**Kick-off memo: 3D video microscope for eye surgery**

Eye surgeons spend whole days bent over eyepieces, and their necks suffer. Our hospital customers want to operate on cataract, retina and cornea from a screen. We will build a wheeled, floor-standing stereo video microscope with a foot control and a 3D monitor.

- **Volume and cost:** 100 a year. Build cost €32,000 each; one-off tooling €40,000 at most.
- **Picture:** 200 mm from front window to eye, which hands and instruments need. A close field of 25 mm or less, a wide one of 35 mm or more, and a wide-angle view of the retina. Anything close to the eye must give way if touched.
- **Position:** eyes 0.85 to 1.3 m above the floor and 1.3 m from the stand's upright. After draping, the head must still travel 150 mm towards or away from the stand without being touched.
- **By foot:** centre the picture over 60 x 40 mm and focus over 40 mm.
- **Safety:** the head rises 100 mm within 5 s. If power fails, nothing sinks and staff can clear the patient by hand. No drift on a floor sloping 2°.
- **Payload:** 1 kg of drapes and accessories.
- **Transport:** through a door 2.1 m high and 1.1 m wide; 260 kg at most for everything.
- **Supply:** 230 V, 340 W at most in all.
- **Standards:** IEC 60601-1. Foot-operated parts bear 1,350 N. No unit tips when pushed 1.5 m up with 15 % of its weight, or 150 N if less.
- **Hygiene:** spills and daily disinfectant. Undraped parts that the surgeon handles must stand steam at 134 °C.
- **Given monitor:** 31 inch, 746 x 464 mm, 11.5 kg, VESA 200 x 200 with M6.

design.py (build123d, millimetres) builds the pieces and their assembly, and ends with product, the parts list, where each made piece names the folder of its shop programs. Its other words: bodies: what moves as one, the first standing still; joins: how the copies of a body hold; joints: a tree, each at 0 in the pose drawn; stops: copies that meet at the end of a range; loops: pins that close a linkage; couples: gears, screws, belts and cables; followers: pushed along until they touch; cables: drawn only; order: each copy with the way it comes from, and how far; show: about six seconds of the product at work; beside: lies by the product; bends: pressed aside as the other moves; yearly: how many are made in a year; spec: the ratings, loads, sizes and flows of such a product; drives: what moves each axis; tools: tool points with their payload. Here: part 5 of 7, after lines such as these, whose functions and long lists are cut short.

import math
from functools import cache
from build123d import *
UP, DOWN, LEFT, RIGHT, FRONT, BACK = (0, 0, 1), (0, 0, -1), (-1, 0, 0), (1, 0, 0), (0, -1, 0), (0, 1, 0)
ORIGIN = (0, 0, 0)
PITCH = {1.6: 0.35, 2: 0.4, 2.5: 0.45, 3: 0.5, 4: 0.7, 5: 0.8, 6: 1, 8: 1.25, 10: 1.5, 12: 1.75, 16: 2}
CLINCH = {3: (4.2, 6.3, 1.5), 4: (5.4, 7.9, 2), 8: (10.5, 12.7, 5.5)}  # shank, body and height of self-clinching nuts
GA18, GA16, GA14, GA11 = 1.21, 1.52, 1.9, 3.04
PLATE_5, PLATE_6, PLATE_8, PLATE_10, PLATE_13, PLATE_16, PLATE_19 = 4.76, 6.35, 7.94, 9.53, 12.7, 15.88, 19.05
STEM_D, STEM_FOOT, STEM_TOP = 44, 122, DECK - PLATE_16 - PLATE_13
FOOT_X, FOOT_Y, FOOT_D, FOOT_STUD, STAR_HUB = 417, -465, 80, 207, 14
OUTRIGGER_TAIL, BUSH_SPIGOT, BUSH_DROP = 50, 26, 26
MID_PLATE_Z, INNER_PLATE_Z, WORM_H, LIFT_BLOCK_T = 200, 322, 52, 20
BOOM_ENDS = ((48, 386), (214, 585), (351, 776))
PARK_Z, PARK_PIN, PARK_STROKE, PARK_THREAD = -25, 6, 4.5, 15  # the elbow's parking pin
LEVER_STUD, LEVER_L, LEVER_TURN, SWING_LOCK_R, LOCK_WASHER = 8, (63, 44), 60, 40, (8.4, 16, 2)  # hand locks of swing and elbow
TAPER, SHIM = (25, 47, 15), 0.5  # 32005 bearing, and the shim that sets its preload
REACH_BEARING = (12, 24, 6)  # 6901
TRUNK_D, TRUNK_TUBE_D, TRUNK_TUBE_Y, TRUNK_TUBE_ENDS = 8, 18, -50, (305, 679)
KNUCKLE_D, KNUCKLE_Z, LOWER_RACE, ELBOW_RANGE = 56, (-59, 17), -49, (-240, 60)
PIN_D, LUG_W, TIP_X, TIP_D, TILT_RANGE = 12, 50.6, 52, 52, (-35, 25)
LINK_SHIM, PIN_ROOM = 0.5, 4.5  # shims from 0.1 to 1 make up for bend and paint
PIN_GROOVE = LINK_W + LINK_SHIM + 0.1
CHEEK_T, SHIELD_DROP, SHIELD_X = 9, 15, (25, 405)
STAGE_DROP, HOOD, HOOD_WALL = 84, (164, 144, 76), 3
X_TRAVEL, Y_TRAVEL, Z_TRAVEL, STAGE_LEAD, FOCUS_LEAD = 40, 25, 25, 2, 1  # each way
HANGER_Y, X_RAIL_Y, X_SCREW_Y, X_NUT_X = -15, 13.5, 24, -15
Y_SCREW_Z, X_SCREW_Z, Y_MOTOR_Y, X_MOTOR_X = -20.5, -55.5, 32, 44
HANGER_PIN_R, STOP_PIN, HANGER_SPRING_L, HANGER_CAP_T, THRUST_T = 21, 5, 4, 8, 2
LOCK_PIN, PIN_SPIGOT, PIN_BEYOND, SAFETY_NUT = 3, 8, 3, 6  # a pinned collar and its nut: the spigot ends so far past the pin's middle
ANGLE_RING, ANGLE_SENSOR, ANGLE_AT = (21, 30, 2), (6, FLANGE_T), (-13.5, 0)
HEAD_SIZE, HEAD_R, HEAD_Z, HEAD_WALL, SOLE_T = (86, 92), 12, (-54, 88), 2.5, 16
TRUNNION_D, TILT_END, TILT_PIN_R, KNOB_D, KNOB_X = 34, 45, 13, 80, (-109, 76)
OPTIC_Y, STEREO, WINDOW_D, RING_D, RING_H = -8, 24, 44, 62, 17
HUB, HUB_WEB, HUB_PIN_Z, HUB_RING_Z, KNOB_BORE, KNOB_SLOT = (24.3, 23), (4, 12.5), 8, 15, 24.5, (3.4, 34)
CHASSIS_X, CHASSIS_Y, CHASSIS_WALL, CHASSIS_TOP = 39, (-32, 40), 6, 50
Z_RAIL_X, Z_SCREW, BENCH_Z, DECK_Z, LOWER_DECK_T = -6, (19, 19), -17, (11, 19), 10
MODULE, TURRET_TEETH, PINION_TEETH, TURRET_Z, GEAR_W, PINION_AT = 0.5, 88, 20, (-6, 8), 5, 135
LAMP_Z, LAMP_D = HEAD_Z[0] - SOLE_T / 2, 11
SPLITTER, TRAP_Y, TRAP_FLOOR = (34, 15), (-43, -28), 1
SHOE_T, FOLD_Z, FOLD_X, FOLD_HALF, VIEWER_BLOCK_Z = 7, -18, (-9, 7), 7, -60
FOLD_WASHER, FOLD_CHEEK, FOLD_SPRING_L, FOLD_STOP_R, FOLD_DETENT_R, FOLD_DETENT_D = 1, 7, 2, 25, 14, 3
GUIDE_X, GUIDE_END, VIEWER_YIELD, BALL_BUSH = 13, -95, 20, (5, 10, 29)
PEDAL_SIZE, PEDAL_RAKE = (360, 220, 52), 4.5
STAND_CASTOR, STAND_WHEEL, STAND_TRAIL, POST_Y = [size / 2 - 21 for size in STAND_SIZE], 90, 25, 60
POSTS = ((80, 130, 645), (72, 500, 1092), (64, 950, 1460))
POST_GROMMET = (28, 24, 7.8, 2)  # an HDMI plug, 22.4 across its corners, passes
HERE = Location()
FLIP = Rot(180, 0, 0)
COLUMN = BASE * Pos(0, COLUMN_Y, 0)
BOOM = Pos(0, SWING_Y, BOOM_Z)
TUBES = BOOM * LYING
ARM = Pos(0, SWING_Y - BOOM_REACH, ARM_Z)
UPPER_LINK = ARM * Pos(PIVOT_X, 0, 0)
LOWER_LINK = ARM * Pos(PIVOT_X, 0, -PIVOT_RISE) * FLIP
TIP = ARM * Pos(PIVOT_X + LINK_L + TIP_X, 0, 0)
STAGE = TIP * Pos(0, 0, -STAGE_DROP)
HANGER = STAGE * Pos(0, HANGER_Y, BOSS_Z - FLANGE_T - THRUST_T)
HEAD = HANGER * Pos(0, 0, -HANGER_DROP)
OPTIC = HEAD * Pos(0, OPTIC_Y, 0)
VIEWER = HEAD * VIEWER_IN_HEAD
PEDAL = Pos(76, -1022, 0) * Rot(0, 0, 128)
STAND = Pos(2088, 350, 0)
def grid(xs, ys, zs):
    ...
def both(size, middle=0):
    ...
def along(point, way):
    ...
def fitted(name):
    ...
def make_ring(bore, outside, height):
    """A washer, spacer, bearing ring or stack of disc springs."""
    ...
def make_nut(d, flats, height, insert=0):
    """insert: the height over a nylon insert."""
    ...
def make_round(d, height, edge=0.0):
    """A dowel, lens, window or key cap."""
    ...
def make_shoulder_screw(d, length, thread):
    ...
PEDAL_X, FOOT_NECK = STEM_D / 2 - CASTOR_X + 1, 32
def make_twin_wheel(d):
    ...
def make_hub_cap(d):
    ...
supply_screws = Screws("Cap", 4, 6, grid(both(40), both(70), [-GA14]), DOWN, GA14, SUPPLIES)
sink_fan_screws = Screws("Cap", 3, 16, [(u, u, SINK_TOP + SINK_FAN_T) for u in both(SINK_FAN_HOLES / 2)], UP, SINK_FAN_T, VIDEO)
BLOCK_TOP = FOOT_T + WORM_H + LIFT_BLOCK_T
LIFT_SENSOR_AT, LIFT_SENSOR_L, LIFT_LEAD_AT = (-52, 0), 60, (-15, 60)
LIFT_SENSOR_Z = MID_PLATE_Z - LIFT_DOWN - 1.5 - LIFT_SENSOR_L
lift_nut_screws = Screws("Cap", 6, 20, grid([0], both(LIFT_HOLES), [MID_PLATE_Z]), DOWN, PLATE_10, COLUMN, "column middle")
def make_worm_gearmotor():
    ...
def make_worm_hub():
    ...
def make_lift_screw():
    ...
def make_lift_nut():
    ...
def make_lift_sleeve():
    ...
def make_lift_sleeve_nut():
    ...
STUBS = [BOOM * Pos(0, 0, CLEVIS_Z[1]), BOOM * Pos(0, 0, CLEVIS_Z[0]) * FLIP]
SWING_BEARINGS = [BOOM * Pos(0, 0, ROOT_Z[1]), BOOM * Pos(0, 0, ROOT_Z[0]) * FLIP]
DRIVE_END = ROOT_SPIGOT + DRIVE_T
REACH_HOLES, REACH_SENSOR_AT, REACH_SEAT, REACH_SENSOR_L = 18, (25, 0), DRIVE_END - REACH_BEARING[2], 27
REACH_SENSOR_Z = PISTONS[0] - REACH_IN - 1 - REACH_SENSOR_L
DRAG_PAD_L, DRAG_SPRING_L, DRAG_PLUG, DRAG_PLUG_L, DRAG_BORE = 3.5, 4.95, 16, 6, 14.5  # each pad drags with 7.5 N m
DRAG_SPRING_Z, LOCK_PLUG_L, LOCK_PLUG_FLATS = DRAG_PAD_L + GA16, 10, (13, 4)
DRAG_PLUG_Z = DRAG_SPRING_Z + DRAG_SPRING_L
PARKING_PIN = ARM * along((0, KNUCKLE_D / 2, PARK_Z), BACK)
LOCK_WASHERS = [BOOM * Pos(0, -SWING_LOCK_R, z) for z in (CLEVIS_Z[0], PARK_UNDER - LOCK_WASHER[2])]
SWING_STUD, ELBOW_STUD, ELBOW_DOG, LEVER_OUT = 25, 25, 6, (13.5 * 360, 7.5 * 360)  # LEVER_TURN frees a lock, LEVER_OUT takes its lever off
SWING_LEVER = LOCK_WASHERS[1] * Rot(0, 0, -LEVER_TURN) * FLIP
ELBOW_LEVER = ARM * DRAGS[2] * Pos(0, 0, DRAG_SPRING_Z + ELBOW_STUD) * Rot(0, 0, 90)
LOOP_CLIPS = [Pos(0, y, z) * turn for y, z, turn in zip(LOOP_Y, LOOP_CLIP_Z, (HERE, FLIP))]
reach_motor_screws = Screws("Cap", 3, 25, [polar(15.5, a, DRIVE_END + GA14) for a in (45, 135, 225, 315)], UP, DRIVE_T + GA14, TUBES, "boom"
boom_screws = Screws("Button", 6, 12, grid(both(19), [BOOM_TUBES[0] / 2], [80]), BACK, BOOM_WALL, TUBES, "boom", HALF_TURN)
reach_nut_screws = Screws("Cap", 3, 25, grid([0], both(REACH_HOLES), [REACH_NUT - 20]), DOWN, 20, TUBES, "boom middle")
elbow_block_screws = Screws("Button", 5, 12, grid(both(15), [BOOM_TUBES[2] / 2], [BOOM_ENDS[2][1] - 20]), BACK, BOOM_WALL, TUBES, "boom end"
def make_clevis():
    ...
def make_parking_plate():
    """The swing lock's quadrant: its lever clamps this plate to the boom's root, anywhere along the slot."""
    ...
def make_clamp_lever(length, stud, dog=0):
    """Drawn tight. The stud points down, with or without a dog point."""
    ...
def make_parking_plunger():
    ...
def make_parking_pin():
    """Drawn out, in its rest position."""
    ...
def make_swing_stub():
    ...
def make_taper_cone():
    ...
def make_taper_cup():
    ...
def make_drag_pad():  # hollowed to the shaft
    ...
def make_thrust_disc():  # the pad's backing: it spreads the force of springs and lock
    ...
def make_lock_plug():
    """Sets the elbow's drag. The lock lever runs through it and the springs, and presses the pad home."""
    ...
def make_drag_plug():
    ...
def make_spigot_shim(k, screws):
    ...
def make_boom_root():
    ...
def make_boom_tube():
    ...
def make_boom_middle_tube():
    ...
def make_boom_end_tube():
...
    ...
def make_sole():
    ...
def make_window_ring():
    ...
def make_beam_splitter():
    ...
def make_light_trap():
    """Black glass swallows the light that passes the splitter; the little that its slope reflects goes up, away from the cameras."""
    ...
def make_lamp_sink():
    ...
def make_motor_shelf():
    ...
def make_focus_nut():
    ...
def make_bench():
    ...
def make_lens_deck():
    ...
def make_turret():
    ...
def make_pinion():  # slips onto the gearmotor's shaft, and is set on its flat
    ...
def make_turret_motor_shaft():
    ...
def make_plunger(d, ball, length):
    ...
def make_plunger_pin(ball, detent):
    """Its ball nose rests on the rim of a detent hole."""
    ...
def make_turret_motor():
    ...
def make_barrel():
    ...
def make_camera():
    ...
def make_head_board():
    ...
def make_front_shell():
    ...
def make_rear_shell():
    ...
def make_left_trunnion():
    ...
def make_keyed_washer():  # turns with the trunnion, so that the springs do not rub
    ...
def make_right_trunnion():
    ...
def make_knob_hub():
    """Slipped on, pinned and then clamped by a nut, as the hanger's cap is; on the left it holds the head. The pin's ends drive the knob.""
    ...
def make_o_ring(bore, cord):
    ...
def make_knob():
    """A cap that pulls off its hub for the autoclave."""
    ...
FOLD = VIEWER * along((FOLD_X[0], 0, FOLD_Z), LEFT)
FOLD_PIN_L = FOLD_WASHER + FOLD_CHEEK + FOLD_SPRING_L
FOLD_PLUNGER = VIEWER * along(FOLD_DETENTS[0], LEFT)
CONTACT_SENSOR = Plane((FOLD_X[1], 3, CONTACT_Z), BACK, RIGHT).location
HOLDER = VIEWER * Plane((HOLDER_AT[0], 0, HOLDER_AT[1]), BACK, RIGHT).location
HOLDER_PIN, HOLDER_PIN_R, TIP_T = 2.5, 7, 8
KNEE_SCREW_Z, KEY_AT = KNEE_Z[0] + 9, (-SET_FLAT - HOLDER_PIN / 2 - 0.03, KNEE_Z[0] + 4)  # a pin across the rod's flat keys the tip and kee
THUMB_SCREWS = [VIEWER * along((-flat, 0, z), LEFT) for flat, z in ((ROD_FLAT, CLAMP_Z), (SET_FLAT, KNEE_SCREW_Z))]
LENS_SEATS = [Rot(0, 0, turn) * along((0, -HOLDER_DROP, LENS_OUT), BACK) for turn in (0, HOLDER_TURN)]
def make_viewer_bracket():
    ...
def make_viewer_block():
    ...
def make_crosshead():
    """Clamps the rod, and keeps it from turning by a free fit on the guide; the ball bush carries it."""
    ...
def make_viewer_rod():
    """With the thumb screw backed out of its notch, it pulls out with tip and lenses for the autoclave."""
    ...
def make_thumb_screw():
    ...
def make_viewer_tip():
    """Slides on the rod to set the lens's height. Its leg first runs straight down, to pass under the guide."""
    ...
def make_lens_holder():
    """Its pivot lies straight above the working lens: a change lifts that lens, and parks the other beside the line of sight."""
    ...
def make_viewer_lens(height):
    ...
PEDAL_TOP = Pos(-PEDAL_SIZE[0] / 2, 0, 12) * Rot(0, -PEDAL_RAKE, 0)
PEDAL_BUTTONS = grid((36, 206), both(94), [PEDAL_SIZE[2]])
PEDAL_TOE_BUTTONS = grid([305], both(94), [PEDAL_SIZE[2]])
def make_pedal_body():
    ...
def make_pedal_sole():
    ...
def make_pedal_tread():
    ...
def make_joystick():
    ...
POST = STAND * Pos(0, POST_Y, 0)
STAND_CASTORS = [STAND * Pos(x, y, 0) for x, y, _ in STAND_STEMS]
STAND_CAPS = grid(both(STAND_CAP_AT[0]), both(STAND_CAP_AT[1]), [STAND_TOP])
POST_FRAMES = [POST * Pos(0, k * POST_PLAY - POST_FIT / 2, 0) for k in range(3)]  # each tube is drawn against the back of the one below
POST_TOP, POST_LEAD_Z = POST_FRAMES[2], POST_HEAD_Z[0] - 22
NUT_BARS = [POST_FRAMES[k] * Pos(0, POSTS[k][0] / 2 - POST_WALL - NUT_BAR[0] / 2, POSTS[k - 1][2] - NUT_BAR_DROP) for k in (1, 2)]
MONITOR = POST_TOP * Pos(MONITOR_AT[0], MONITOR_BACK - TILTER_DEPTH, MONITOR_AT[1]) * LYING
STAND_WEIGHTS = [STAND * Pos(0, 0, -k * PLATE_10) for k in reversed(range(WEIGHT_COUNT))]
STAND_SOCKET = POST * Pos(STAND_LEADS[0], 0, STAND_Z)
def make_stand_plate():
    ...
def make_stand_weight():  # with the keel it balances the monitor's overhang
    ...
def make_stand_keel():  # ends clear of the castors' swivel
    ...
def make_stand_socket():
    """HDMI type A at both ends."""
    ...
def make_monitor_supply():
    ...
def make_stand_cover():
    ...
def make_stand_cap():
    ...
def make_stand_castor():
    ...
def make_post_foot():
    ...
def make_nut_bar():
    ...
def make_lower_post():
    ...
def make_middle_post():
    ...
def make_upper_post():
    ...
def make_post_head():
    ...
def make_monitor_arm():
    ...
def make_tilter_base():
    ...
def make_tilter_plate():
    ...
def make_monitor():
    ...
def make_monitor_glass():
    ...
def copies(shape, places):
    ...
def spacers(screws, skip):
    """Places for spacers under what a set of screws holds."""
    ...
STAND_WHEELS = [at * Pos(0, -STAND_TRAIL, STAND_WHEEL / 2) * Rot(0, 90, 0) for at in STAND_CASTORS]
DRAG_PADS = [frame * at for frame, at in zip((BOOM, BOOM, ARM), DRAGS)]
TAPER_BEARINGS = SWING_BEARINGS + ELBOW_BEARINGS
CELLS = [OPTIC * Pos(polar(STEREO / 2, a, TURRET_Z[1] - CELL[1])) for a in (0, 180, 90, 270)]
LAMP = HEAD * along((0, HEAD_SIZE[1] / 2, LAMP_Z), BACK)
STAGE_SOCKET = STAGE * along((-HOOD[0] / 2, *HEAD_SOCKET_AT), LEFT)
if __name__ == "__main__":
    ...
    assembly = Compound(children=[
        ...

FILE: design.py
        COLUMN * Pos(0, 0, BLOCK_TOP - 12) * make_ring(17, 24.4, 12),  # Lift bearing inner-1
        COLUMN * Pos(0, 0, BLOCK_TOP - 12) * make_ring(24.9, 40, 12),  # Lift bearing outer-1
        COLUMN * Pos(*LIFT_SENSOR_AT, LIFT_SENSOR_Z) * make_round(8, LIFT_SENSOR_L),  # Lift limit switch-1
        COLUMN * Pos(*LIFT_SENSOR_AT, BLOCK_TOP) * make_nut(8, 13, 4),  # Lift switch nut-1
        COLUMN * make_worm_gearmotor(),  # Lift gearmotor-1
        COLUMN * make_worm_hub(),  # Lift gearmotor output-1
        COLUMN * make_lift_screw(),  # Lift screw-1
        COLUMN * make_lift_nut(),  # Lift nut-1
        COLUMN * make_lift_sleeve(),  # Lift sleeve-1
        COLUMN * make_lift_sleeve_nut(),  # Lift sleeve nut-1

        BOOM * make_clevis(),  # Swing clevis-1
        BOOM * make_parking_plate(),  # Parking plate-1
        *copies(make_ring(*LOCK_WASHER), LOCK_WASHERS),  # Swing lock washer
        SWING_LEVER * make_clamp_lever(LEVER_L[0], SWING_STUD),  # Swing lock lever-1
        PARKING_PIN * make_parking_plunger(),  # Parking plunger-1
        PARKING_PIN * make_parking_pin(),  # Parking pin-1
        *copies(make_swing_stub(), STUBS),  # Swing stub
        *copies(make_ring(TAPER[0], 35, SHIM), SWING_BEARINGS),  # Swing shim
        *copies(make_taper_cone(), TAPER_BEARINGS),  # Taper bearing cone
        *copies(make_taper_cup(), TAPER_BEARINGS),  # Taper bearing cup
        *copies(make_drag_pad(), DRAG_PADS),  # Drag pad
        *copies(make_thrust_disc(), [at * Pos(0, 0, DRAG_PAD_L) for at in DRAG_PADS]),  # Thrust disc
        *copies(make_ring(7.2, 14, DRAG_SPRING_L), [at * Pos(0, 0, DRAG_SPRING_Z) for at in DRAG_PADS]),  # Drag spring
        *copies(make_drag_plug(), [at * Pos(0, 0, DRAG_PLUG_Z) for at in DRAG_PADS[:2]]),  # Drag plug
        DRAG_PADS[2] * Pos(0, 0, DRAG_PLUG_Z) * make_lock_plug(),  # Lock plug-1
        ELBOW_LEVER * make_clamp_lever(LEVER_L[1], ELBOW_STUD, ELBOW_DOG),  # Elbow lock lever-1
        BOOM * make_boom_root(),  # Boom root-1
        TUBES * make_boom_tube(),  # Boom tube-1
        TUBES * make_boom_middle_tube(),  # Boom middle tube-1
        TUBES * make_boom_end_tube(),  # Boom end tube-1
        TUBES * make_spigot_shim(0, boom_screws),  # Root shim-1
        TUBES * make_spigot_shim(2, elbow_block_screws),  # Elbow shim-1
        TUBES * make_slot_grommet(),  # Slot grommet-1
        TUBES * make_large_liner(),  # Large liner-1
        TUBES * make_small_liner(),  # Small liner-1
        TUBES * make_large_piston(),  # Large piston-1
        TUBES * make_small_piston(),  # Small piston-1
        TUBES * make_drive_plate(),  # Drive plate-1
        TUBES * make_bearing_cover(),  # Bearing cover-1
        TUBES * Pos(0, 0, REACH_SEAT) * make_ring(REACH_BEARING[0], 15.8, REACH_BEARING[2]),  # Extension bearing inner-1
        TUBES * Pos(0, 0, REACH_SEAT) * make_ring(16.3, *REACH_BEARING[1:]),  # Extension bearing outer-1
        TUBES * Pos(*REACH_SENSOR_AT, REACH_SENSOR_Z) * make_round(5, REACH_SENSOR_L),  # Extension limit switch-1
        TUBES * Pos(*REACH_SENSOR_AT, DRIVE_END) * Rot(0, 0, 90) * make_nut(5, 8, 2.5),  # Extension switch nut-1
        TUBES * make_reach_motor(),  # Extension gearmotor-1
        TUBES * make_reach_motor_shaft(),  # Extension gearmotor shaft-1
        TUBES * make_reach_screw(),  # Extension screw-1
        TUBES * make_reach_nut(),  # Extension nut-1
        TUBES * make_reach_sleeve(),  # Extension sleeve-1
        TUBES * make_reach_sleeve_nut(),  # Extension sleeve nut-1
        TUBES * make_cable_box(),  # Cable box-1
        TUBES * make_cable_box_side(),  # Cable box side-1
        TUBES * Pos(0, 0, BOOM_ENDS[0][1] + 2) * make_box_grommet(),  # Grommet-1
        TUBES * Pos(0, TRUNK_TUBE_Y, 0) * make_trunk_tube(),  # Trunk tube-1
        TUBES * make_tube_bracket(),  # Tube bracket-1
        TUBES * make_tube_shoe(),  # Tube shoe-1
        TUBES * make_loop_guide(),  # Loop guide-1
        *copies(make_trunk_clip(), [TUBES * at for at in LOOP_CLIPS]),  # Trunk clip
        ARM * make_elbow_block(),  # Elbow block-1
        ARM * make_elbow_cap(),  # Elbow cap-1
        ARM * make_elbow_shaft(),  # Elbow shaft-1
        ARM * Pos(0, 0, LOWER_RACE) * make_ring_nut(),  # Ring nut-1

        ARM * make_knuckle(),  # Knuckle-1
        UPPER_LINK * make_upper_link(),  # Upper link-1
        LOWER_LINK * make_lower_link(),  # Lower link-1
        *copies(make_link_pin(), PINS),  # Link pin
        *copies(make_ring(PIN_D + 0.1, 18, LINK_SHIM), LINK_SHIMS),  # Link shim
        *copies(make_e_clip(), [*[at * Pos(0, 0, PIN_GROOVE + 0.1) for at in PINS], TUBES * Pos(0, 0, REACH_SEAT - 1.2)]),  # Pin clip
        PIN_SPACERS[0] * make_ring(12.2, 18, 12),  # Front pin spacer-1
        PIN_SPACERS[1] * make_ring(12.2, 18, 13),  # Middle pin spacer-1
        PIN_SPACERS[2] * make_ring(12.2, 18, 7),  # Rear pin spacer-1
        *copies(make_bush(), ARM_BUSHES + HANGER_BUSHES),  # Flanged bush
        ACTUATOR * make_actuator(),  # Tilt actuator-1
        ACTUATOR * make_strut_rod(14),  # Tilt actuator rod-1
        GAS_SPRING * make_gas_spring(),  # Gas spring-1
        GAS_SPRING * make_strut_rod(8),  # Gas spring rod-1
        UPPER_LINK * make_front_cheek(),  # Front cheek-1
        UPPER_LINK * make_rear_cheek(),  # Rear cheek-1
        LOWER_LINK * make_cable_shield(),  # Cable shield-1
        *copies(make_ring(3.2, 8, SHIELD_DROP), spacers(shield_screws, GA16)),  # Shield spacer
        TIP * make_tip_block(),  # Tip block-1

        STAGE * make_stage_frame(),  # Stage frame-1
        STAGE * make_y_plate(),  # Y plate-1
        STAGE * make_x_carriage(),  # X carriage-1
        STAGE * make_hood(),  # Stage hood-1
        STAGE * make_hood_floor(),  # Hood floor-1
        STAGE * Pos(0, HANGER_Y, 0) * make_bellows(),  # Stage bellows-1
        STAGE * along((0, 1.5 - HOOD[1] / 2, -33), FRONT) * make_round(20, 3, 0.6),  # Centring button-1
        STAGE * make_junction(),  # Stage junction-1
        STAGE_PLUGS[0] * make_straight_plug(*TRUNK_PLUG[:2]),  # Trunk plug-1
        STAGE_PLUGS[1] * make_straight_plug(*ACTUATOR_PLUG[:2]),  # Actuator plug-1
        *copies(make_wall_socket(), (STAGE_SOCKET, HEAD * along((-HEAD_SIZE[0] / 2, *HEAD_CABLE_AT), LEFT))),  # Head lead socket
        STAGE_SOCKET * Pos(0, 0, -HOOD_WALL) * FLIP * make_nut(12, 18, 6),  # Socket nut-1
        *copies(make_rail(Y_RAIL), [STAGE * at for at in Y_RAILS]),  # Y rail
        *copies(make_rail_block(Y_BLOCK), [STAGE * at for at in Y_RAILS]),  # Y rail block
        HEAD * Z_RAIL * make_rail(SHORT_RAIL),  # Short rail-1
        HEAD * Z_RAIL * make_rail_block(SHORT_BLOCK),  # Short rail block-1
        *copies(make_rail(LONG_RAIL), [STAGE * at for at in X_RAILS]),  # Long rail
        *copies(make_rail_block(LONG_BLOCK), [STAGE * at for at in X_RAILS]),  # Long rail block
        *copies(make_stepper(), (STAGE * Y_MOTOR, STAGE * X_MOTOR, HEAD * Z_MOTOR)),  # Stepper
        STAGE * Y_MOTOR * make_lead_screw(Y_MOTOR_Y - HANGER_Y - 7, Y_MOTOR_Y - HANGER_Y + 7, Y_TRAVEL),  # Y lead screw-1
        STAGE * X_MOTOR * make_lead_screw(X_MOTOR_X - X_NUT_X - 7, X_MOTOR_X - X_NUT_X + 7, X_TRAVEL),  # X lead screw-1
        HEAD * Z_MOTOR * make_lead_screw(CHASSIS_TOP + 3 - DECK_Z[1], CHASSIS_TOP + 6 - DECK_Z[0], Z_TRAVEL),  # Z lead screw-1
        *copies(make_stage_nut(), (STAGE * Y_NUT, STAGE * X_NUT)),  # Stage nut
        *copies(make_home_sensor(), (STAGE * Y_SENSOR, STAGE * X_SENSOR, HEAD * Z_SENSOR, HEAD * TURRET_SENSOR)),  # Home sensor

        HANGER * make_hanger_shaft(),  # Hanger shaft-1
        HANGER * make_hanger(),  # Hanger-1
        HANGER * make_hanger_cap(),  # Hanger cap-1
        HANGER * along((0, -12, HANGER_PIN_Z), BACK) * make_round(LOCK_PIN, 24, 0.3),  # Hanger lock pin-1
        HANGER * Pos(0, 0, HANGER_NUT_Z) * FLIP * make_nut(SAFETY_NUT, 10, 3),  # Hanger nut-1
        HANGER * Pos(0, 0, -1) * make_ring(*ANGLE_RING),  # Angle ring-1
        HANGER * Pos(*ANGLE_AT, THRUST_T) * make_round(*ANGLE_SENSOR, 0.3),  # Angle sensor-1
        HANGER * Pos(0, 0, HANGER_END) * make_ring(12.2, 25, HANGER_SPRING_L),  # Hanger spring-1
        *copies(make_round(STOP_PIN, 16, 0.4), (HANGER * Pos(-HANGER_PIN_R, 0, THRUST_T - 13), TRUNNIONS[0] * Pos(TILT_PIN_R, 0, TRUNNION_L[0] - 3))),  # Stop pin
        *copies(make_cable_clip(), [HANGER * at for at in CLIPS]),  # Cable clip

        HEAD * make_chassis(),  # Head chassis-1
        HEAD * make_sole(),  # Head sole-1
        HEAD * Pos(CONTACT_LEAD_AT) * make_grommet(3.2, 2, SOLE_T, 0.6),  # Sole grommet-1
        HEAD * make_front_shell(),  # Head front shell-1
        HEAD * make_rear_shell(),  # Head rear shell-1
        OPTIC * make_window_ring(),  # Window ring-1
        OPTIC * Pos(0, 0, SOLE_Z - 2) * make_round(WINDOW_D, 2),  # Window-1
        OPTIC * Pos(0, 0, SOLE_Z) * make_beam_splitter(),  # Beam splitter-1
        HEAD * Pos(0, 0, SOLE_Z + TRAP_FLOOR) * make_light_trap(),  # Light trap-1
        LAMP * make_lamp_sink(),  # Lamp heat sink-1
        LAMP * Pos(0, 0, -25) * make_round(9, 3),  # Lamp-1
        LAMP * Pos(0, 0, -33) * make_round(LAMP_D - 0.1, 6),  # Collimator-1
        HEAD * make_motor_shelf(),  # Motor shelf-1
        HEAD * Pos(*Z_SCREW, 0) * make_focus_nut(),  # Focus nut-1
        HEAD * make_bench(),  # Optical bench-1
        HEAD * Pos(*SENSOR_LEAD_AT, DECK_Z[0]) * make_grommet(3.2, 2, DECK_Z[1] - DECK_Z[0], 0.6),  # Bench grommet-1
        HEAD * make_lens_deck(),  # Lens deck-1
        OPTIC * Pos(0, 0, BENCH_Z - LOWER_DECK_T) * make_round(36, 8),  # Objective-1
        OPTIC * make_turret(),  # Turret-1
        *copies(make_round(*CELL), CELLS[:2]),  # Narrow field lens
        *copies(make_round(*CELL), CELLS[2:]),  # Wide field lens
        *copies(make_ring(4, 5.6, 4), TURRET_BEARINGS),  # Turret bearing inner
        *copies(make_ring(6, 9, 4), TURRET_BEARINGS),  # Turret bearing outer
        TURRET_BEARINGS[0] * Pos(0, 0, 4) * make_ring(4.1, 5.5, 6),  # Turret spacer-1
        OPTIC * Pos(0, 0, TURRET_Z[0]) * FLIP * make_shoulder_screw(4, TURRET_Z[1] - TURRET_Z[0], 3),  # Turret spindle-1
        HEAD * Pos(*TURRET_STOP, TURRET_Z[1] - 1.2) * make_round(TURRET_PIN, 8, 0.2),  # Turret stop pin-1
        PLUNGER * make_plunger(4, 2.5, 11),  # Turret plunger-1
        PLUNGER * make_plunger_pin(2.5, DETENT_D),  # Plunger pin-1
        HEAD * PINION_WHEEL * make_pinion(),  # Turret pinion-1
        HEAD * PINION_MOTOR * make_turret_motor(),  # Turret gearmotor-1
        HEAD * PINION_WHEEL * make_turret_motor_shaft(),  # Turret gearmotor shaft-1
        *copies(make_barrel(), CHANNELS),  # Lens barrel
        *copies(make_round(*IMAGING_LENS), [at * Pos(0, 0, BARREL_Z[0]) for at in CHANNELS]),  # Imaging lens
        *copies(make_camera(), CHANNELS),  # Camera
        HEAD * HEAD_PCB * make_head_board(),  # Head board-1
        TRUNNIONS[0] * make_left_trunnion(),  # Left trunnion-1
        TRUNNIONS[1] * make_right_trunnion(),  # Right trunnion-1
        TRUNNIONS[0] * Pos(0, 0, JOURNAL_END) * make_keyed_washer(),  # Keyed washer-1
        TRUNNIONS[0] * Pos(0, 0, JOURNAL_END + GA16) * make_ring(12.2, 23, HUB_Z[0] - JOURNAL_END - GA16),  # Tilt spring-1
        *copies(make_knob_hub(), KNOBS),  # Knob hub
        *copies(make_round(LOCK_PIN, 30, 0.3), [at * along((0, -15, HUB_PIN_Z), BACK) for at in KNOBS]),  # Hub pin
        *copies(make_nut(SAFETY_NUT, 10, 5.2, 7), [at * Pos(0, 0, HUB_WEB[1]) for at in KNOBS]),  # Hub nut
        *copies(make_o_ring(21, 2), [at * Pos(0, 0, HUB_RING_Z) for at in KNOBS]),  # Knob ring
        *copies(make_knob(), KNOBS),  # Knob

        VIEWER * make_viewer_bracket(),  # Viewer bracket-1

        FOLD * make_ring(5.1, 18, FOLD_WASHER),  # Fold washer-1
        FOLD * Pos(0, 0, FOLD_PIN_L - FOLD_SPRING_L) * make_ring(5.2, 10, FOLD_SPRING_L),  # Fold spring-1
        FOLD * Pos(0, 0, FOLD_PIN_L) * make_shoulder_screw(5, FOLD_PIN_L, 4),  # Fold screw-1
        FOLD_PLUNGER * make_plunger(6, 3.5, 14),  # Fold plunger-1
        FOLD_PLUNGER * make_plunger_pin(3.5, FOLD_DETENT_D),  # Fold plunger pin-1
        VIEWER * make_viewer_block(),  # Viewer block-1
        VIEWER * Pos(0, 0, VIEWER_BLOCK_Z) * make_ring(BALL_BUSH[0] + 0.04, *BALL_BUSH[1:]),  # Ball bush-1
        VIEWER * CONTACT_SENSOR * make_home_sensor(),  # Contact sensor-1
        VIEWER * along((GUIDE_X, 0, GUIDE_END), DOWN) * make_shoulder_screw(6, VIEWER_BLOCK_Z - GUIDE_END, 5),  # Viewer guide-1
        VIEWER * make_crosshead(),  # Crosshead-1
        *copies(make_thumb_screw(), THUMB_SCREWS),  # Thumb screw
        VIEWER * make_viewer_rod(),  # Viewer rod-1
        VIEWER * make_viewer_tip(),  # Viewer tip-1
        VIEWER * along((KEY_AT[0], -TIP_T / 2, KEY_AT[1]), BACK) * make_round(HOLDER_PIN, TIP_T, 0.2),  # Tip key pin-1
        HOLDER * make_lens_holder(),  # Lens holder-1
        HOLDER * Pos(0, 0, GA18) * make_ring(4.3, 9, 0.5),  # Wave washer-1
        HOLDER * Pos(0, 0, 2) * make_shoulder_screw(4, 2, 3),  # Holder screw-1
        HOLDER * Pos(0, HOLDER_PIN_R, -5) * make_round(HOLDER_PIN, 6, 0.2),  # Holder stop pin-1
        HOLDER * LENS_SEATS[0] * make_viewer_lens(6),  # Wide viewer lens-1
        HOLDER * LENS_SEATS[1] * make_viewer_lens(4),  # Narrow viewer lens-1

        PEDAL * PEDAL_TOP * make_pedal_body(),  # Pedal body-1
        PEDAL * make_pedal_sole(),  # Pedal sole-1
        PEDAL * PEDAL_TOP * make_pedal_tread(),  # Pedal rockers-1
        *copies(make_round(30, 15, 3), [PEDAL * PEDAL_TOP * Pos(at) for at in PEDAL_BUTTONS]),  # Pedal button
        *copies(make_round(26, 28, 3), [PEDAL * PEDAL_TOP * Pos(at) for at in PEDAL_TOE_BUTTONS]),  # Pedal toe button
        PEDAL * PEDAL_TOP * Pos(292, 0, PEDAL_SIZE[2]) * make_joystick(),  # Pedal joystick-1

        STAND * make_stand_plate(),  # Stand plate-1
        *copies(make_stand_weight(), STAND_WEIGHTS),  # Stand weight
        STAND * make_stand_keel(),  # Stand keel-1
        STAND * make_monitor_supply(),  # Monitor supply-1
        STAND * make_stand_cover(),  # Stand cover-1
        *copies(make_stand_cap(), [STAND * Pos(at) for at in STAND_CAPS]),  # Stand cap
        *copies(make_stand_castor(), STAND_CASTORS),  # Stand castor
        *copies(make_twin_wheel(STAND_WHEEL), STAND_WHEELS),  # Stand wheel
        *copies(make_hub_cap(STAND_WHEEL), [at * side for at in STAND_WHEELS for side in (HERE, FLIP)]),  # Stand hub cap
        STAND_SOCKET * make_stand_socket(),  # Stand socket-1
        POST * make_post_foot(),  # Post foot-1
        POST_FRAMES[0] * make_lower_post(),  # Lower post-1
        POST_FRAMES[1] * make_middle_post(),  # Middle post-1
        POST_TOP * make_upper_post(),  # Upper post-1
        *copies(make_nut_bar(), NUT_BARS),  # Nut bar
        POST_TOP * along((POSTS[2][0] / 2 - POST_GROMMET[2], 0, POST_LEAD_Z), RIGHT) * make_grommet(*POST_GROMMET),  # Post grommet-1
        POST_TOP * make_post_head(),  # Post head-1
        POST_TOP * make_monitor_arm(),  # Monitor arm-1
        MONITOR * make_tilter_base(),  # Tilter base-1
        MONITOR * make_tilter_plate(),  # Tilter plate-1
        MONITOR * make_monitor(),  # Monitor-1
        MONITOR * make_monitor_glass(),  # Monitor screen-1

        *fitted("Button screw M3x5"),  # Button screw M3x5
        *fitted("Button screw M3x6"),  # Button screw M3x6
        *fitted("Button screw M3x8"),  # Button screw M3x8
        *fitted("Button screw M3x10"),  # Button screw M3x10
        *fitted("Button screw M3x20"),  # Button screw M3x20
        *fitted("Button screw M4x6"),  # Button screw M4x6
        *fitted("Button screw M4x8"),  # Button screw M4x8
        *fitted("Button screw M4x10"),  # Button screw M4x10
        *fitted("Button screw M4x35"),  # Button screw M4x35
        *fitted("Button screw M5x12"),  # Button screw M5x12
        *fitted("Button screw M5x16"),  # Button screw M5x16
        *fitted("Button screw M6x12"),  # Button screw M6x12
        *fitted("Button screw M8x20"),  # Button screw M8x20
        *fitted("Button screw M8x25"),  # Button screw M8x25
        *fitted("Cap screw M2x8"),  # Cap screw M2x8
        *fitted("Cap screw M2x10"),  # Cap screw M2x10
        *fitted("Cap screw M2.5x6"),  # Cap screw M2.5x6
        *fitted("Cap screw M2.5x8"),  # Cap screw M2.5x8
        *fitted("Cap screw M3x5"),  # Cap screw M3x5
        *fitted("Cap screw M3x6"),  # Cap screw M3x6
        *fitted("Cap screw M3x8"),  # Cap screw M3x8
        *fitted("Cap screw M3x10"),  # Cap screw M3x10
        *fitted("Cap screw M3x12"),  # Cap screw M3x12
        *fitted("Cap screw M3x14"),  # Cap screw M3x14
        *fitted("Cap screw M3x16"),  # Cap screw M3x16
        *fitted("Cap screw M3x25"),  # Cap screw M3x25
        *fitted("Cap screw M3x40"),  # Cap screw M3x40
        *fitted("Cap screw M4x6"),  # Cap screw M4x6
        *fitted("Cap screw M4x8"),  # Cap screw M4x8
        *fitted("Cap screw M4x10"),  # Cap screw M4x10
        *fitted("Cap screw M4x12"),  # Cap screw M4x12
        *fitted("Cap screw M4x16"),  # Cap screw M4x16
        *fitted("Cap screw M4x25"),  # Cap screw M4x25
        *fitted("Cap screw M4x30"),  # Cap screw M4x30
        *fitted("Cap screw M5x8"),  # Cap screw M5x8
        *fitted("Cap screw M5x12"),  # Cap screw M5x12
        *fitted("Cap screw M5x16"),  # Cap screw M5x16
        *fitted("Cap screw M5x30"),  # Cap screw M5x30
        *fitted("Cap screw M6x12"),  # Cap screw M6x12
        *fitted("Cap screw M6x20"),  # Cap screw M6x20
        *fitted("Cap screw M6x40"),  # Cap screw M6x40
        *fitted("Cap screw M6x80"),  # Cap screw M6x80
        *fitted("Cap screw M8x35"),  # Cap screw M8x35
        *fitted("Cap screw M10x30"),  # Cap screw M10x30
        *fitted("Cap screw M10x70"),  # Cap screw M10x70
        *fitted("Dog screw M5x6"),  # Dog screw M5x6
        *fitted("Pan screw M1.6x4"),  # Pan screw M1.6x4
        *fitted("Set screw M2x3"),  # Set screw M2x3
        *fitted("Set screw M3x3"),  # Set screw M3x3
        *fitted("Set screw M3x4"),  # Set screw M3x4
        *fitted("Set screw M3x8"),  # Set screw M3x8
        *fitted("Set screw M4x6"),  # Set screw M4x6
        *fitted("Set screw M4x10"),  # Set screw M4x10
        *fitted("Set screw M4x20"),  # Set screw M4x20
        *fitted("Set screw M8x8"),  # Set screw M8x8
        *fitted("Set screw M8x10"),  # Set screw M8x10
        *fitted("Set screw M8x16"),  # Set screw M8x16
        *fitted("Sunk screw M3x8"),  # Sunk screw M3x8
        *fitted("Sunk screw M3x10"),  # Sunk screw M3x10
        *fitted("Sunk screw M3x12"),  # Sunk screw M3x12
        *fitted("Sunk screw M4x10"),  # Sunk screw M4x10
        *fitted("Sunk screw M4x12"),  # Sunk screw M4x12
        *fitted("Sunk screw M4x16"),  # Sunk screw M4x16
        *fitted("Sunk screw M6x30"),  # Sunk screw M6x30
        *fitted("Sunk screw M8x30"),  # Sunk screw M8x30
        *fitted("Sunk screw M8x60"),  # Sunk screw M8x60
        *fitted("Sunk screw M12x40"),  # Sunk screw M12x40
        *fitted("Tapping screw 2.2x6.5"),  # Tapping screw 2.2x6.5
        *fitted("Tapping screw 2.9x9.5"),  # Tapping screw 2.9x9.5
        *fitted("Tapping screw 2.9x13"),  # Tapping screw 2.9x13
        *fitted("Tapping screw 3.5x9.5"),  # Tapping screw 3.5x9.5
        *fitted("Tapping screw 3.5x13"),  # Tapping screw 3.5x13
    ])


# The product

AL, AL_SHEET, AL_PROFILE = "aluminium 6061-T6", "aluminium 5052-H32", "aluminium 6063-T6"
STEEL, STEEL_SHEET, STEEL_BAR, STAINLESS, ACETAL = "mild steel S235", "steel DC01", "free-cutting steel 11SMnPb30", "stainless steel 303", "acetal (POM)"
WHITE, SLATE, BLACK = "#f0f0ee paint", "#4a4b4e paint", "#1c1c1e paint"
WHITE_PLASTIC, PALE_PLASTIC, BLACK_PLASTIC = "#f0f0ee plastic", "#c8c9cb plastic", "#1c1c1e plastic"
ZINC, ANODISED = "zinc steel", "black anodised aluminium"
AUTOCLAVED = {"material": "stainless steel", "finish": "stainless steel"}  # standard parts of the viewer's tip


def made(material, finish, *names, **more):
    return {name: {"folder": name.lower().replace(" ", "_"), "material": material, "finish": finish, **more} for name in names}


def bought(what, finish, material, grams, *names, **more):
    return {name: {"bought": what, "finish": finish, "material": material, "grams": grams, **more} for name in names}


def standard(what, *names, **more):
    return {name: {"bought": what, **more} for name in names}


def thread(d, start, end, male=False, pitch=None):
    start, end = ((0, 0, p) if isinstance(p, (int, float)) else p for p in (start, end))
    return {"male": male, "d": d, "pitch": pitch or PITCH[d], "from": list(start), "to": list(end)}


def taps(screws, depth, into=HERE):
    """The tapped holes that a bought unit has for a set of screws."""
    return [thread(screws.d, *[(into * p * Pos(0, 0, -screws.grip - z)).position for z in (0, depth)]) for p in screws.local]


def taps_at(d, points, way, depth):
    return [thread(d, p, Vector(p) + Vector(way) * depth) for p in points]


def each(name, *numbers):
    """Copies by number; one number alone gives all from the first to that one."""
    return [f"{name}-{k}" for k in (numbers if len(numbers) > 1 else range(1, numbers[0] + 1))]


def one(*names):
    return [name if name[-1].isdigit() else f"{name}-1" for name in names]


def spot(frame, point=ORIGIN):
    return list((frame * Pos(point)).position)


def heading(frame, way=UP):
    return list((frame * Pos(way)).position - frame.position)


CASTOR = "central-locking twin-wheel castor 100 mm, 100 kg, cam with detent"
STAND_CASTOR_UNIT = "twin-wheel castor 90 mm with total-lock brake, M12 stem"
LIFT_MOTOR = "DC motor 24 V 2 A with worm gear 40:1, 75 rpm, 3 N m, Hall encoder, hollow output"
LIFT_SPINDLE = "telescopic lead screw set Tr20x4 in Tr32x4, self-locking, with backup nuts"
REACH_MOTOR = "flat brushless motor 43 mm 24 V 1.3 A, 90 mN m, with built-in driver, Hall output and 36 mm planetary gear 27:1, 80 rpm, 1.8 N m"
REACH_SPINDLE = "telescopic lead screw set Tr12x3 in Tr20x3, self-locking"
TILT_UNIT = "in-line linear actuator 28 mm 24 V 15 W, 1500 N, stroke 50, self-locking in push and pull, potentiometer, limit switches"
GAS_UNIT = "gas spring 8/18, 600 N, stroke 60"
STEPPER_UNIT = "28 mm stepper 24 V 0.7 A with 6 mm lead screw and anti-backlash nut"
TURRET_MOTOR = "DC motor 24 V 1 W with 12 mm spur gear 100:1, 0.05 N m, D-shaft 3 x 15"
FOOT_SWITCH = "medical foot switch IPX8, two rockers, joystick, six buttons"
MONITOR_UNIT = "31 inch 4K 3D surgical monitor 24 V 110 W, VESA 200"
TAPER_UNIT = "tapered roller bearing 32005, 25 x 47 x 15"
PLUG_UNIT = "keyed push-pull connector M16, 8 poles"
JUNCTION_UNIT = "distribution connector block with keyed push-pull plugs: 15 mm, 24 poles and two coax; 7 mm, five poles"
PARKING_UNIT = "indexing plunger M10x1, pin 6, with rest position"
FOLD_DETENT = "spring ball plunger M6, 25 N"
GLAND_UNIT = "cable gland M12x1.5, IP68, for 3 to 6.5 mm, with sealing washer and nut"
TILTER_UNIT = "tilt mount VESA 200 with torque hinge, 15 kg, stops at 12 degrees each way"

THREADS = {
    "Castor bolt": [thread(12, -40, -20, True)],
    "Foot bush": [thread(16, -BUSH_DROP, PLATE_13 - 0.2)],
    "Elbow shaft": [thread(24, KNUCKLE_Z[0], LOWER_RACE + 0.5, True, 1.5)],
    "Ring nut": [thread(24, -8, 0, False, 1.5)],
    "Lock plug": [thread(DRAG_PLUG, 0, LOCK_PLUG_L, True, 1.5), thread(LEVER_STUD, 0, LOCK_PLUG_L)],
    **{f"{side} trunnion": [thread(SAFETY_NUT, z + HUB_WEB[1], z + HUB[1] - 1, True)] for side, z in zip(("Left", "Right"), HUB_Z)},
    "Hanger shaft": [thread(SAFETY_NUT, HANGER_TAIL, HANGER_NUT_Z, True)],
    "Lift bearing block": [thread(8, (*LIFT_SENSOR_AT, BLOCK_TOP - LIFT_BLOCK_T), (*LIFT_SENSOR_AT, BLOCK_TOP), False, 1)],
}

PIECES = {
    **made(STEEL, SLATE, "Base plate", "Ballast plate", "Lock sleeve", "Stand plate", "Stand weight"),
    **made("structural steel S355", SLATE, "Outrigger", "Lock pedal", "Lock tread"),
    **made(STEEL, WHITE, "Screen bracket"),
    **made(STEEL, ZINC, "Lock crank", "Lock link", "Middle plate", "Inner plate", "Backing plate"),
    **made(STEEL_BAR, ZINC, "Foot bush", "Castor bolt", "Castor spacer", "Lock shaft", "Ring nut", "Nut bar", "Lock plug", "Hanger cap"),
    **made(STEEL_SHEET, ZINC, "Right frame", "Left frame", "Shelf", "Controller tray", "Controller lid", "Bearing cover"),
    **made(STEEL_SHEET, WHITE, "Rear door"),
    **made("ABS", WHITE_PLASTIC, "Side cover", "Stand cover", "Cover block", "Front cheek", "Rear cheek", "Screen shell"),
    **made("ABS", "#626366 plastic", "Front panel", "Top cover"),
    **made("PA12", "#747578 paint", "Front rail"),
    **made("PA12", "#d2d3d4 paint", "Keypad cradle", "Keypad back", "Keypad front"),
    **made("PA12", WHITE, "Column box back", "Column box cover", "Stage hood", "Head front shell", "Head rear shell", "Cable clip"),
    **made(AL_SHEET, SLATE, "Hood floor"),
    **made(ACETAL, "#1432d2 plastic", "Knob"),
    **made("FR4", "green", "Motion board", "Keypad board", "Head board"),
    **made(AL_PROFILE, WHITE, "Outer column", "Middle column", "Inner column", "Boom tube", "Boom middle tube", "Boom end tube", "Lower post", "Middle post", "Upper post", "Hanger"),
    **made(AL_PROFILE, ANODISED, "Head chassis"),
    **made(AL_SHEET, WHITE, "Cable box", "Cable box side", "Upper link", "Lower link", "Cable shield", "Monitor arm"),
    **made(AL, WHITE, "Column cap", "Swing clevis", "Boom root", "Elbow block", "Elbow cap", "Knuckle", "Tip block", "Post foot", "Post head"),
    **made(AL, "aluminium", "Screen beam", "Column foot", "Lift bearing block", "Drive plate", "Stage frame", "Y plate", "X carriage", "Lamp heat sink", "Viewer bracket", "Viewer block", "Crosshead", "Viewer tip"),
    **made(AL, BLACK, "Fascia", "Window ring"),
    **made(AL, ANODISED, "Motor shelf", "Optical bench", "Lens deck", "Turret", "Lens barrel"),
    **made(AL, "#77787a paint", "Head sole", inside=BLACK),
    **made(ACETAL, WHITE_PLASTIC, "Outer collar", "Middle collar", "Middle guide", "Inner guide", "Large piston", "Small piston"),
    **made(ACETAL, BLACK_PLASTIC, "Large liner", "Small liner"),
    **made("alloy steel 42CrMo4", "nickel", "Swing stub", "Elbow shaft", "Hanger shaft", "Left trunnion"),
    **made(STAINLESS, "stainless steel", "Link pin", "Right trunnion"),
    **made("stainless steel 304", "stainless steel", "Lens holder", "Keyed washer", "Thrust disc"),
    **made("phenolic laminate", "#6b4a2b plastic", "Drag pad"),
    **made("brass C360", "brass", "Turret pinion", "Knob hub"),
    **made("ABS", WHITE_PLASTIC, "Panel foot"),
    **made(ACETAL, WHITE_PLASTIC, "Gib pad"),
    **made(STEEL, ZINC, "Parking plate"),
    **made(STEEL, SLATE, "Stand keel"),
    **made(AL_PROFILE, "aluminium", "Trunk tube"),
    **made(AL, WHITE, "Tube bracket"),
    **made(AL, "aluminium", "Tube shoe"),
    **made("PA12", BLACK_PLASTIC, "Loop guide", "Grommet"),

    **bought("levelling foot M16x175, pad 80", "stainless steel", "stainless steel", 520, "Levelling foot", threads=[thread(16, FOOT_NECK, FOOT_STUD, True)]),
    **bought("star knob 63, M16", BLACK_PLASTIC, "PA6", 80, "Star knob", threads=[thread(16, -STAR_HUB, 0)]),
    **bought(CASTOR, "#6a6b6d paint", "steel", 380, "Castor stem", threads=[thread(12, STEM_TOP, STEM_TOP - 12)]),
    **bought(CASTOR, ZINC, "steel", 25, "Castor cam"),
    **bought(CASTOR, PALE_PLASTIC, "PA6", 300, "Castor fork"),
    **bought(CASTOR, BLACK_PLASTIC, "PA6", 400, "Twin wheel"),
    **bought(CASTOR, WHITE_PLASTIC, "PA6", 15, "Hub cap"),
    **bought("shoulder screw 6x6, M5", ZINC, "steel", 3, "Link screw", threads=[thread(5, -6, -12, True)]),
    **bought("fan 80 x 25 mm 24 V 1.5 W", BLACK_PLASTIC, "PBT", 80, "Fan"),
    **bought("IEC 60320 C14 inlet 250 V 4 A with medical filter, two fuses and two-pole switch", BLACK_PLASTIC, "PA6", 110, "Mains inlet"),
    **bought("panel with four HDMI sockets", BLACK_PLASTIC, "ABS", 50, "HDMI panel"),
    **bought("equipotential pin DIN 42801, 6 mm, with nut", "nickel", "brass", 12, "Earth pin", threads=[thread(6, 0, -10, True)]),
    **bought("equipotential pin DIN 42801, 6 mm, with nut", "nickel", "brass", 3, "Earth nut", threads=[thread(6, 0, 5)]),
    **bought("toothed lock washer DIN 6797 A, 6.4", ZINC, "spring steel", 0.3, "Earth lock washer"),
    **standard("STUD M6x16", "Earth stud"),
    **standard("ISO4032 M6", "Earth stud nut"),
    **bought("ball stud 6.4, M4", ZINC, "steel", 2.5, "Panel stud", threads=[thread(4, 0, -8, True)]),
    **bought("ball stud grommet 10 x 5", "black rubber", "rubber", 0.5, "Panel catch"),
    **bought(GLAND_UNIT, BLACK_PLASTIC, "PA6", 4, "Screen gland", threads=[thread(12, 0, -8, True, 1.5)]),
    **bought(GLAND_UNIT, BLACK_PLASTIC, "PA6", 0.5, "Screen gland nut", threads=[thread(12, 0, 3, False, 1.5)]),
    **bought("self-adhesive EPDM lip seal 8 x 3, 740 long", "#4a4b4e rubber", "rubber EPDM", 20, "Column seal"),
    **bought("latching stop button 22 mm, 24 V 10 A, two break contacts", "#c0281e plastic", "PA6", 55, "Stop button", threads=[thread(22, 0, -14, True, 1.5)]),
    **bought("latching stop button 22 mm, 24 V 10 A, two break contacts", BLACK_PLASTIC, "PA6", 3, "Stop button nut", threads=[thread(22, 0, 6, False, 1.5)]),
    **bought("medical power supply 100-240 V to 24 V 150 W", "aluminium", "aluminium", 750, "Motor supply", threads=taps(supply_screws, 6)),
    **bought("medical power supply 100-240 V to 12 V 100 W", "aluminium", "aluminium", 650, "Video supply", threads=taps(supply_screws, 6)),
    **standard("STANDOFF M3x8", "Board standoff"),
    **standard("CLINCH M3", "Clinch nut M3"),
    **standard("CLINCH M4", "Clinch nut M4"),
    **bought("self-clinching nut M8", ZINC, "steel", 3.5, "Clinch nut M8", threads=[thread(8, -0.9, CLINCH[8][2])]),
    **standard("ISO10511 M4", "Fan nut"),
    **bought("4K stereo video processor and recorder module 12 V 35 W, with heat sink", "green", "FR4", 480, "Video processor", threads=taps(sink_fan_screws, 6.5)),
    **bought("fan 60 x 10 mm 12 V 1.2 W, 25 m3/h, with plug", BLACK_PLASTIC, "PBT", 28, "Processor fan"),
    **bought("lit push button M16, 24 V", "stainless steel", "stainless steel", 15, "Power button", threads=[thread(16, 0, -14, True, 1)]),
    **bought("sealed dome key 8 mm", "#8a8b8d plastic", "PC", 1, "Fascia key"),
    **bought(PLUG_UNIT, "#3a3a3c plastic", "PA6", 10, "Fascia socket", threads=[thread(16, 0, -14, True, 1)]),
    **bought("HDMI feed-through socket, D series", "#3a3a3c paint", "zinc", 30, "Stand socket"),
    **bought(PLUG_UNIT, PALE_PLASTIC, "PA6", 12, "Fascia plug"),
    **bought("silicone key mat, ten keys", "#a9abae rubber", "silicone", 14, "Key mat"),
    **bought("10.4 inch touch display 12 V 6 W", BLACK_PLASTIC, "glass", 620, "Touchscreen"),
    **bought("2.4 GHz foot switch receiver 5 V", BLACK_PLASTIC, "ABS", 45, "Pedal receiver"),
    **standard("BEARING 6203", "Lift bearing inner", "Lift bearing outer"),
    **standard("BEARING 6901", "Extension bearing inner", "Extension bearing outer"),
    **standard("BEARING 684", "Turret bearing inner", "Turret bearing outer"),
    **bought("inductive proximity sensor M8x1, 24 V NPN, range 2 mm", "nickel", "brass", 20, "Lift limit switch", threads=[thread(8, 0, 50, True, 1)]),
    **standard("ISO4035 M8x1", "Lift switch nut"),
    **bought("inductive proximity sensor M5x0.5, 24 V NPN, range 1.5 mm", "nickel", "brass", 4, "Extension limit switch", threads=[thread(5, 0, REACH_SENSOR_L, True, 0.5)]),
    **standard("ISO4035 M5x0.5", "Extension switch nut"),
    **bought(LIFT_MOTOR, "#3a3a3c paint", "aluminium", 1150, "Lift gearmotor"),
    **bought(LIFT_MOTOR, "steel", "steel", 120, "Lift gearmotor output"),
    **bought(LIFT_SPINDLE, "steel", "steel", 950, "Lift screw"),
    **bought(LIFT_SPINDLE, "bronze", "bronze", 690, "Lift nut", threads=taps(lift_nut_screws, 12)),
    **bought(LIFT_SPINDLE, "steel", "steel", 900, "Lift sleeve"),
    **bought(LIFT_SPINDLE, "bronze", "bronze", 520, "Lift sleeve nut"),
    **bought(TAPER_UNIT, "steel", "bearing steel", 70, "Taper bearing cone"),
    **bought(TAPER_UNIT, "steel", "bearing steel", 40, "Taper bearing cup"),
    **bought("shim ring DIN 988 25 x 35 x 0.5", "steel", "spring steel", 1.8, "Swing shim"),
    **bought("disc springs DIN 2093 14 x 7.2 x 0.8, two nests of three in series, 5.4 free, 2400 N as fitted", "blackened steel", "spring steel", 4.3, "Drag spring"),
    **bought("socket screw plug M16x1.5 x 6", ZINC, "steel", 8, "Drag plug", threads=[thread(DRAG_PLUG, 0, DRAG_PLUG_L, True, 1.5)]),
    **bought(PARKING_UNIT, "stainless steel", "stainless steel", 9, "Parking plunger", threads=[thread(10, -PARK_THREAD, 0, True, 1)]),
    **bought(PARKING_UNIT, WHITE_PLASTIC, "stainless steel", 9, "Parking pin"),
    **bought("adjustable clamping lever 63, M8x25", WHITE, "zinc", 72, "Swing lock lever", threads=[thread(LEVER_STUD, 0, -SWING_STUD, True)]),
    **bought("adjustable clamping lever 44, M8x25 with dog point", WHITE, "zinc", 48, "Elbow lock lever", threads=[thread(LEVER_STUD, 0, ELBOW_DOG - ELBOW_STUD, True)]),
    **bought("thrust washer 8.4 x 16 x 2", "bronze", "bronze", 2.5, "Swing lock washer"),
    **bought("laminated peel shim 58 x 30 x 0.5", "stainless steel", "stainless steel", 6.5, "Root shim"),
    **bought("laminated peel shim 38 x 30 x 0.5", "stainless steel", "stainless steel", 4.2, "Elbow shim"),
    **bought(REACH_MOTOR, "steel", "steel", 340, "Extension gearmotor", threads=taps(reach_motor_screws, 5)),
    **bought(REACH_MOTOR, "steel", "steel", 6, "Extension gearmotor shaft"),
    **bought(REACH_SPINDLE, "steel", "steel", 160, "Extension screw"),
    **bought(REACH_SPINDLE, "bronze", "bronze", 140, "Extension nut", threads=taps(reach_nut_screws, 6)),
    **bought(REACH_SPINDLE, "steel", "steel", 170, "Extension sleeve"),
    **bought(REACH_SPINDLE, "bronze", "bronze", 120, "Extension sleeve nut"),
    **bought("rubber-lined steel P-clip 8 x 9, M4", ZINC, "steel", 3, "Trunk clip"),
    **bought("oval grommet 46 x 21", "black rubber", "rubber", 2, "Slot grommet"),
    **bought("grommet 16 x 12", "black rubber", "rubber", 2, "Column grommet"),
    **bought("strain relief grommet 6 x 4.5", "#c8c9cb rubber", "rubber", 0.3, "Cord grommet"),
    **bought("sleeve grommet 3.2 x 2", "black rubber", "rubber", 0.1, "Bench grommet"),
    **bought("sleeve grommet 3.2 x 2, 16 long", "black rubber", "rubber", 0.1, "Sole grommet"),
    **bought("grommet 28 x 24", "black rubber", "rubber", 3, "Post grommet"),
    **bought("hardened dowel pin ISO 8734 5 x 16", "steel", "bearing steel", 2.4, "Stop pin"),
    **standard("ISO2338 2.5x6", "Holder stop pin", **AUTOCLAVED),
    **standard("ISO2338 2.5x8", "Turret stop pin", "Tip key pin", **AUTOCLAVED),
    **standard("ISO2338 3x20", "Lock shaft pin"),
    **standard("ISO2338 3x24", "Hanger lock pin"),
    **standard("ISO2338 3x30", "Hub pin"),
    **standard("ISO4035 M6", "Hanger nut"),
    **standard("ISO7040 M6", "Hub nut"),
    **bought("ring magnet 21 x 30 x 2, two poles", "#2c2c2e plastic", "ferrite", 3.5, "Angle ring"),
    **bought("off-axis Hall angle sensor 6 mm, 5 V, pulse-width output", BLACK_PLASTIC, "PBT", 0.5, "Angle sensor"),
    **standard("ORING 21x2", "Knob ring"),
    **bought("shim ring DIN 988 12 x 18 x 0.5", "steel", "spring steel", 0.5, "Link shim"),
    **standard("DIN6799 9", "Pin clip"),
    **standard("DIN137 M4", "Wave washer", **AUTOCLAVED),
    **bought("flanged plain bearing 12 x 14 x 6", "bronze", "bronze", 3, "Flanged bush"),
    **bought("nylon spacer 12.2 x 18 x 12", WHITE_PLASTIC, "PA6", 1.9, "Front pin spacer"),
    **bought("nylon spacer 12.2 x 18 x 13", WHITE_PLASTIC, "PA6", 2, "Middle pin spacer"),
    **bought("nylon spacer 12.2 x 18 x 7", WHITE_PLASTIC, "PA6", 1.1, "Rear pin spacer"),
    **bought(TILT_UNIT, "aluminium", "aluminium", 430, "Tilt actuator"),
    **bought(TILT_UNIT, "chrome", "steel", 120, "Tilt actuator rod"),
    **bought(GAS_UNIT, BLACK, "steel", 130, "Gas spring"),
    **bought(GAS_UNIT, "chrome", "steel", 85, "Gas spring rod"),
    **bought("spacer 3.2 x 8 x 15", "aluminium", "aluminium", 1.5, "Shield spacer"),
    **bought("sealed dome key 20 mm", BLACK_PLASTIC, "PC", 2, "Centring button"),
    **bought(JUNCTION_UNIT, WHITE_PLASTIC, "PA6", 26, "Stage junction"),
    **bought(JUNCTION_UNIT, BLACK_PLASTIC, "PA6", 14, "Trunk plug"),
    **bought(JUNCTION_UNIT, BLACK_PLASTIC, "PA6", 3, "Actuator plug"),
    **bought("flat silicone bellows 132 x 96, neck 36", "#4a4b4e rubber", "silicone", 10, "Stage bellows"),
    **bought("keyed hybrid connector M12x1, six poles and two coax", "#3a3a3c plastic", "PA6", 6, "Head lead socket", threads=[thread(12, 0, -11, True, 1)]),
    **standard("ISO4035 M12x1", "Socket nut"),
    **bought("miniature rail guide MGN12H, 100 long", "steel", "steel", 65, "Y rail"),
    **bought("miniature rail guide MGN12H, 100 long", "steel", "steel", 54, "Y rail block", threads=taps_at(3, block_seats(Y_BLOCK, 0), DOWN, 3.6)),
    **bought("miniature rail guide MGN9C, 95 long", "steel", "steel", 36, "Short rail"),
    **bought("miniature rail guide MGN9C, 95 long", "steel", "steel", 16, "Short rail block", threads=taps_at(3, block_seats(SHORT_BLOCK, 0), DOWN, 3.6)),
    **bought("miniature rail guide MGN9H, 125 long", "steel", "steel", 47, "Long rail"),
    **bought("miniature rail guide MGN9H, 125 long", "steel", "steel", 26, "Long rail block", threads=taps_at(3, block_seats(LONG_BLOCK, 0), DOWN, 3.6)),
    **bought(STEPPER_UNIT, "#3a3a3c paint", "steel", 100, "Stepper", threads=taps_at(2.5, [(x, y, 0) for x, y, _ in STEPPER_SEATS], DOWN, 4)),
    **bought(STEPPER_UNIT, "stainless steel", "stainless steel", 28, "X lead screw", "Y lead screw", "Z lead screw"),
    **bought(STEPPER_UNIT, WHITE_PLASTIC, "acetal", 5, "Stage nut", threads=taps_at(3, grid(both(7.5), [6], [0]), FRONT, 12)),
    **bought(STEPPER_UNIT, "bronze", "bronze", 7, "Focus nut", threads=taps_at(2, grid(both(7.5), [0], [DECK_Z[1]]), UP, 3)),
    **bought("reflective photo sensor 5 V", BLACK_PLASTIC, "PC", 1, "Home sensor", "Contact sensor"),
    **bought("disc springs DIN 2093 25 x 12.2 x 0.7, three in series, 4.8 free, 380 N as fitted", "stainless steel", "stainless spring steel", 6, "Hanger spring"),
    **bought("disc springs DIN 2093 23 x 12.2 x 1, two in series, 3.2 free, 1000 N as fitted", "stainless steel", "stainless spring steel", 5, "Tilt spring"),
    **bought("disc springs DIN 2093 10 x 5.2 x 0.4, four in series, 2.8 free, 190 N as fitted", "stainless steel", "stainless spring steel", 0.7, "Fold spring"),
    **bought("thrust washer 5.1 x 18 x 1", "bronze", "bronze", 2, "Fold washer"),
    **bought(FOLD_DETENT, "stainless steel", "stainless steel", 2.4, "Fold plunger", threads=[thread(6, 1, 14, True)]),
    **bought(FOLD_DETENT, "stainless steel", "stainless steel", 0.4, "Fold plunger pin"),
    **bought("linear ball bush LM5LUU, 5 x 10 x 29", "stainless steel", "stainless steel", 10, "Ball bush"),
    **bought("knurled thumb screw M3x8", "stainless steel", "stainless steel", 3, "Thumb screw", threads=[thread(3, 0, 8, True)]),
    **bought("coated glass window 44 x 2", "clear", "glass", 8, "Window"),
    **bought("beam splitter prism 34 x 15 x 15", "clear", "glass", 19, "Beam splitter"),
    **bought("right-angle prism 34 x 14 x 14 of black glass, coated against reflection", "#0c0c0e plastic", "glass", 8, "Light trap"),
    **bought("white LED 4500 K 3 V 1 A on copper base", "#f2e8a0 plastic", "copper", 1, "Lamp"),
    **bought("collimator lens 11 mm with UV filter", "clear", "glass", 1.5, "Collimator"),
    **bought("achromatic objective 36 mm, f 260", "clear", "glass", 22, "Objective"),
    **bought("Galilean lens cell 10 x 13, 1.6 x, for the 20 mm field", "clear", "glass", 2, "Narrow field lens"),
    **bought("Galilean lens cell 10 x 13, 0.8 x, for the 40 mm field", "clear", "glass", 2, "Wide field lens"),
    **bought(f"achromatic imaging lens 9 mm, f {IMAGING_F}", "clear", "glass", 1, "Imaging lens"),
    **bought(f"4K CMOS camera module 12 V 1.5 W, sensor {SENSOR_DEPTH} behind its mouth, serialiser with power over coax", "#2c2c2e paint", "aluminium", 14, "Camera", threads=taps(camera_screws, 3)),
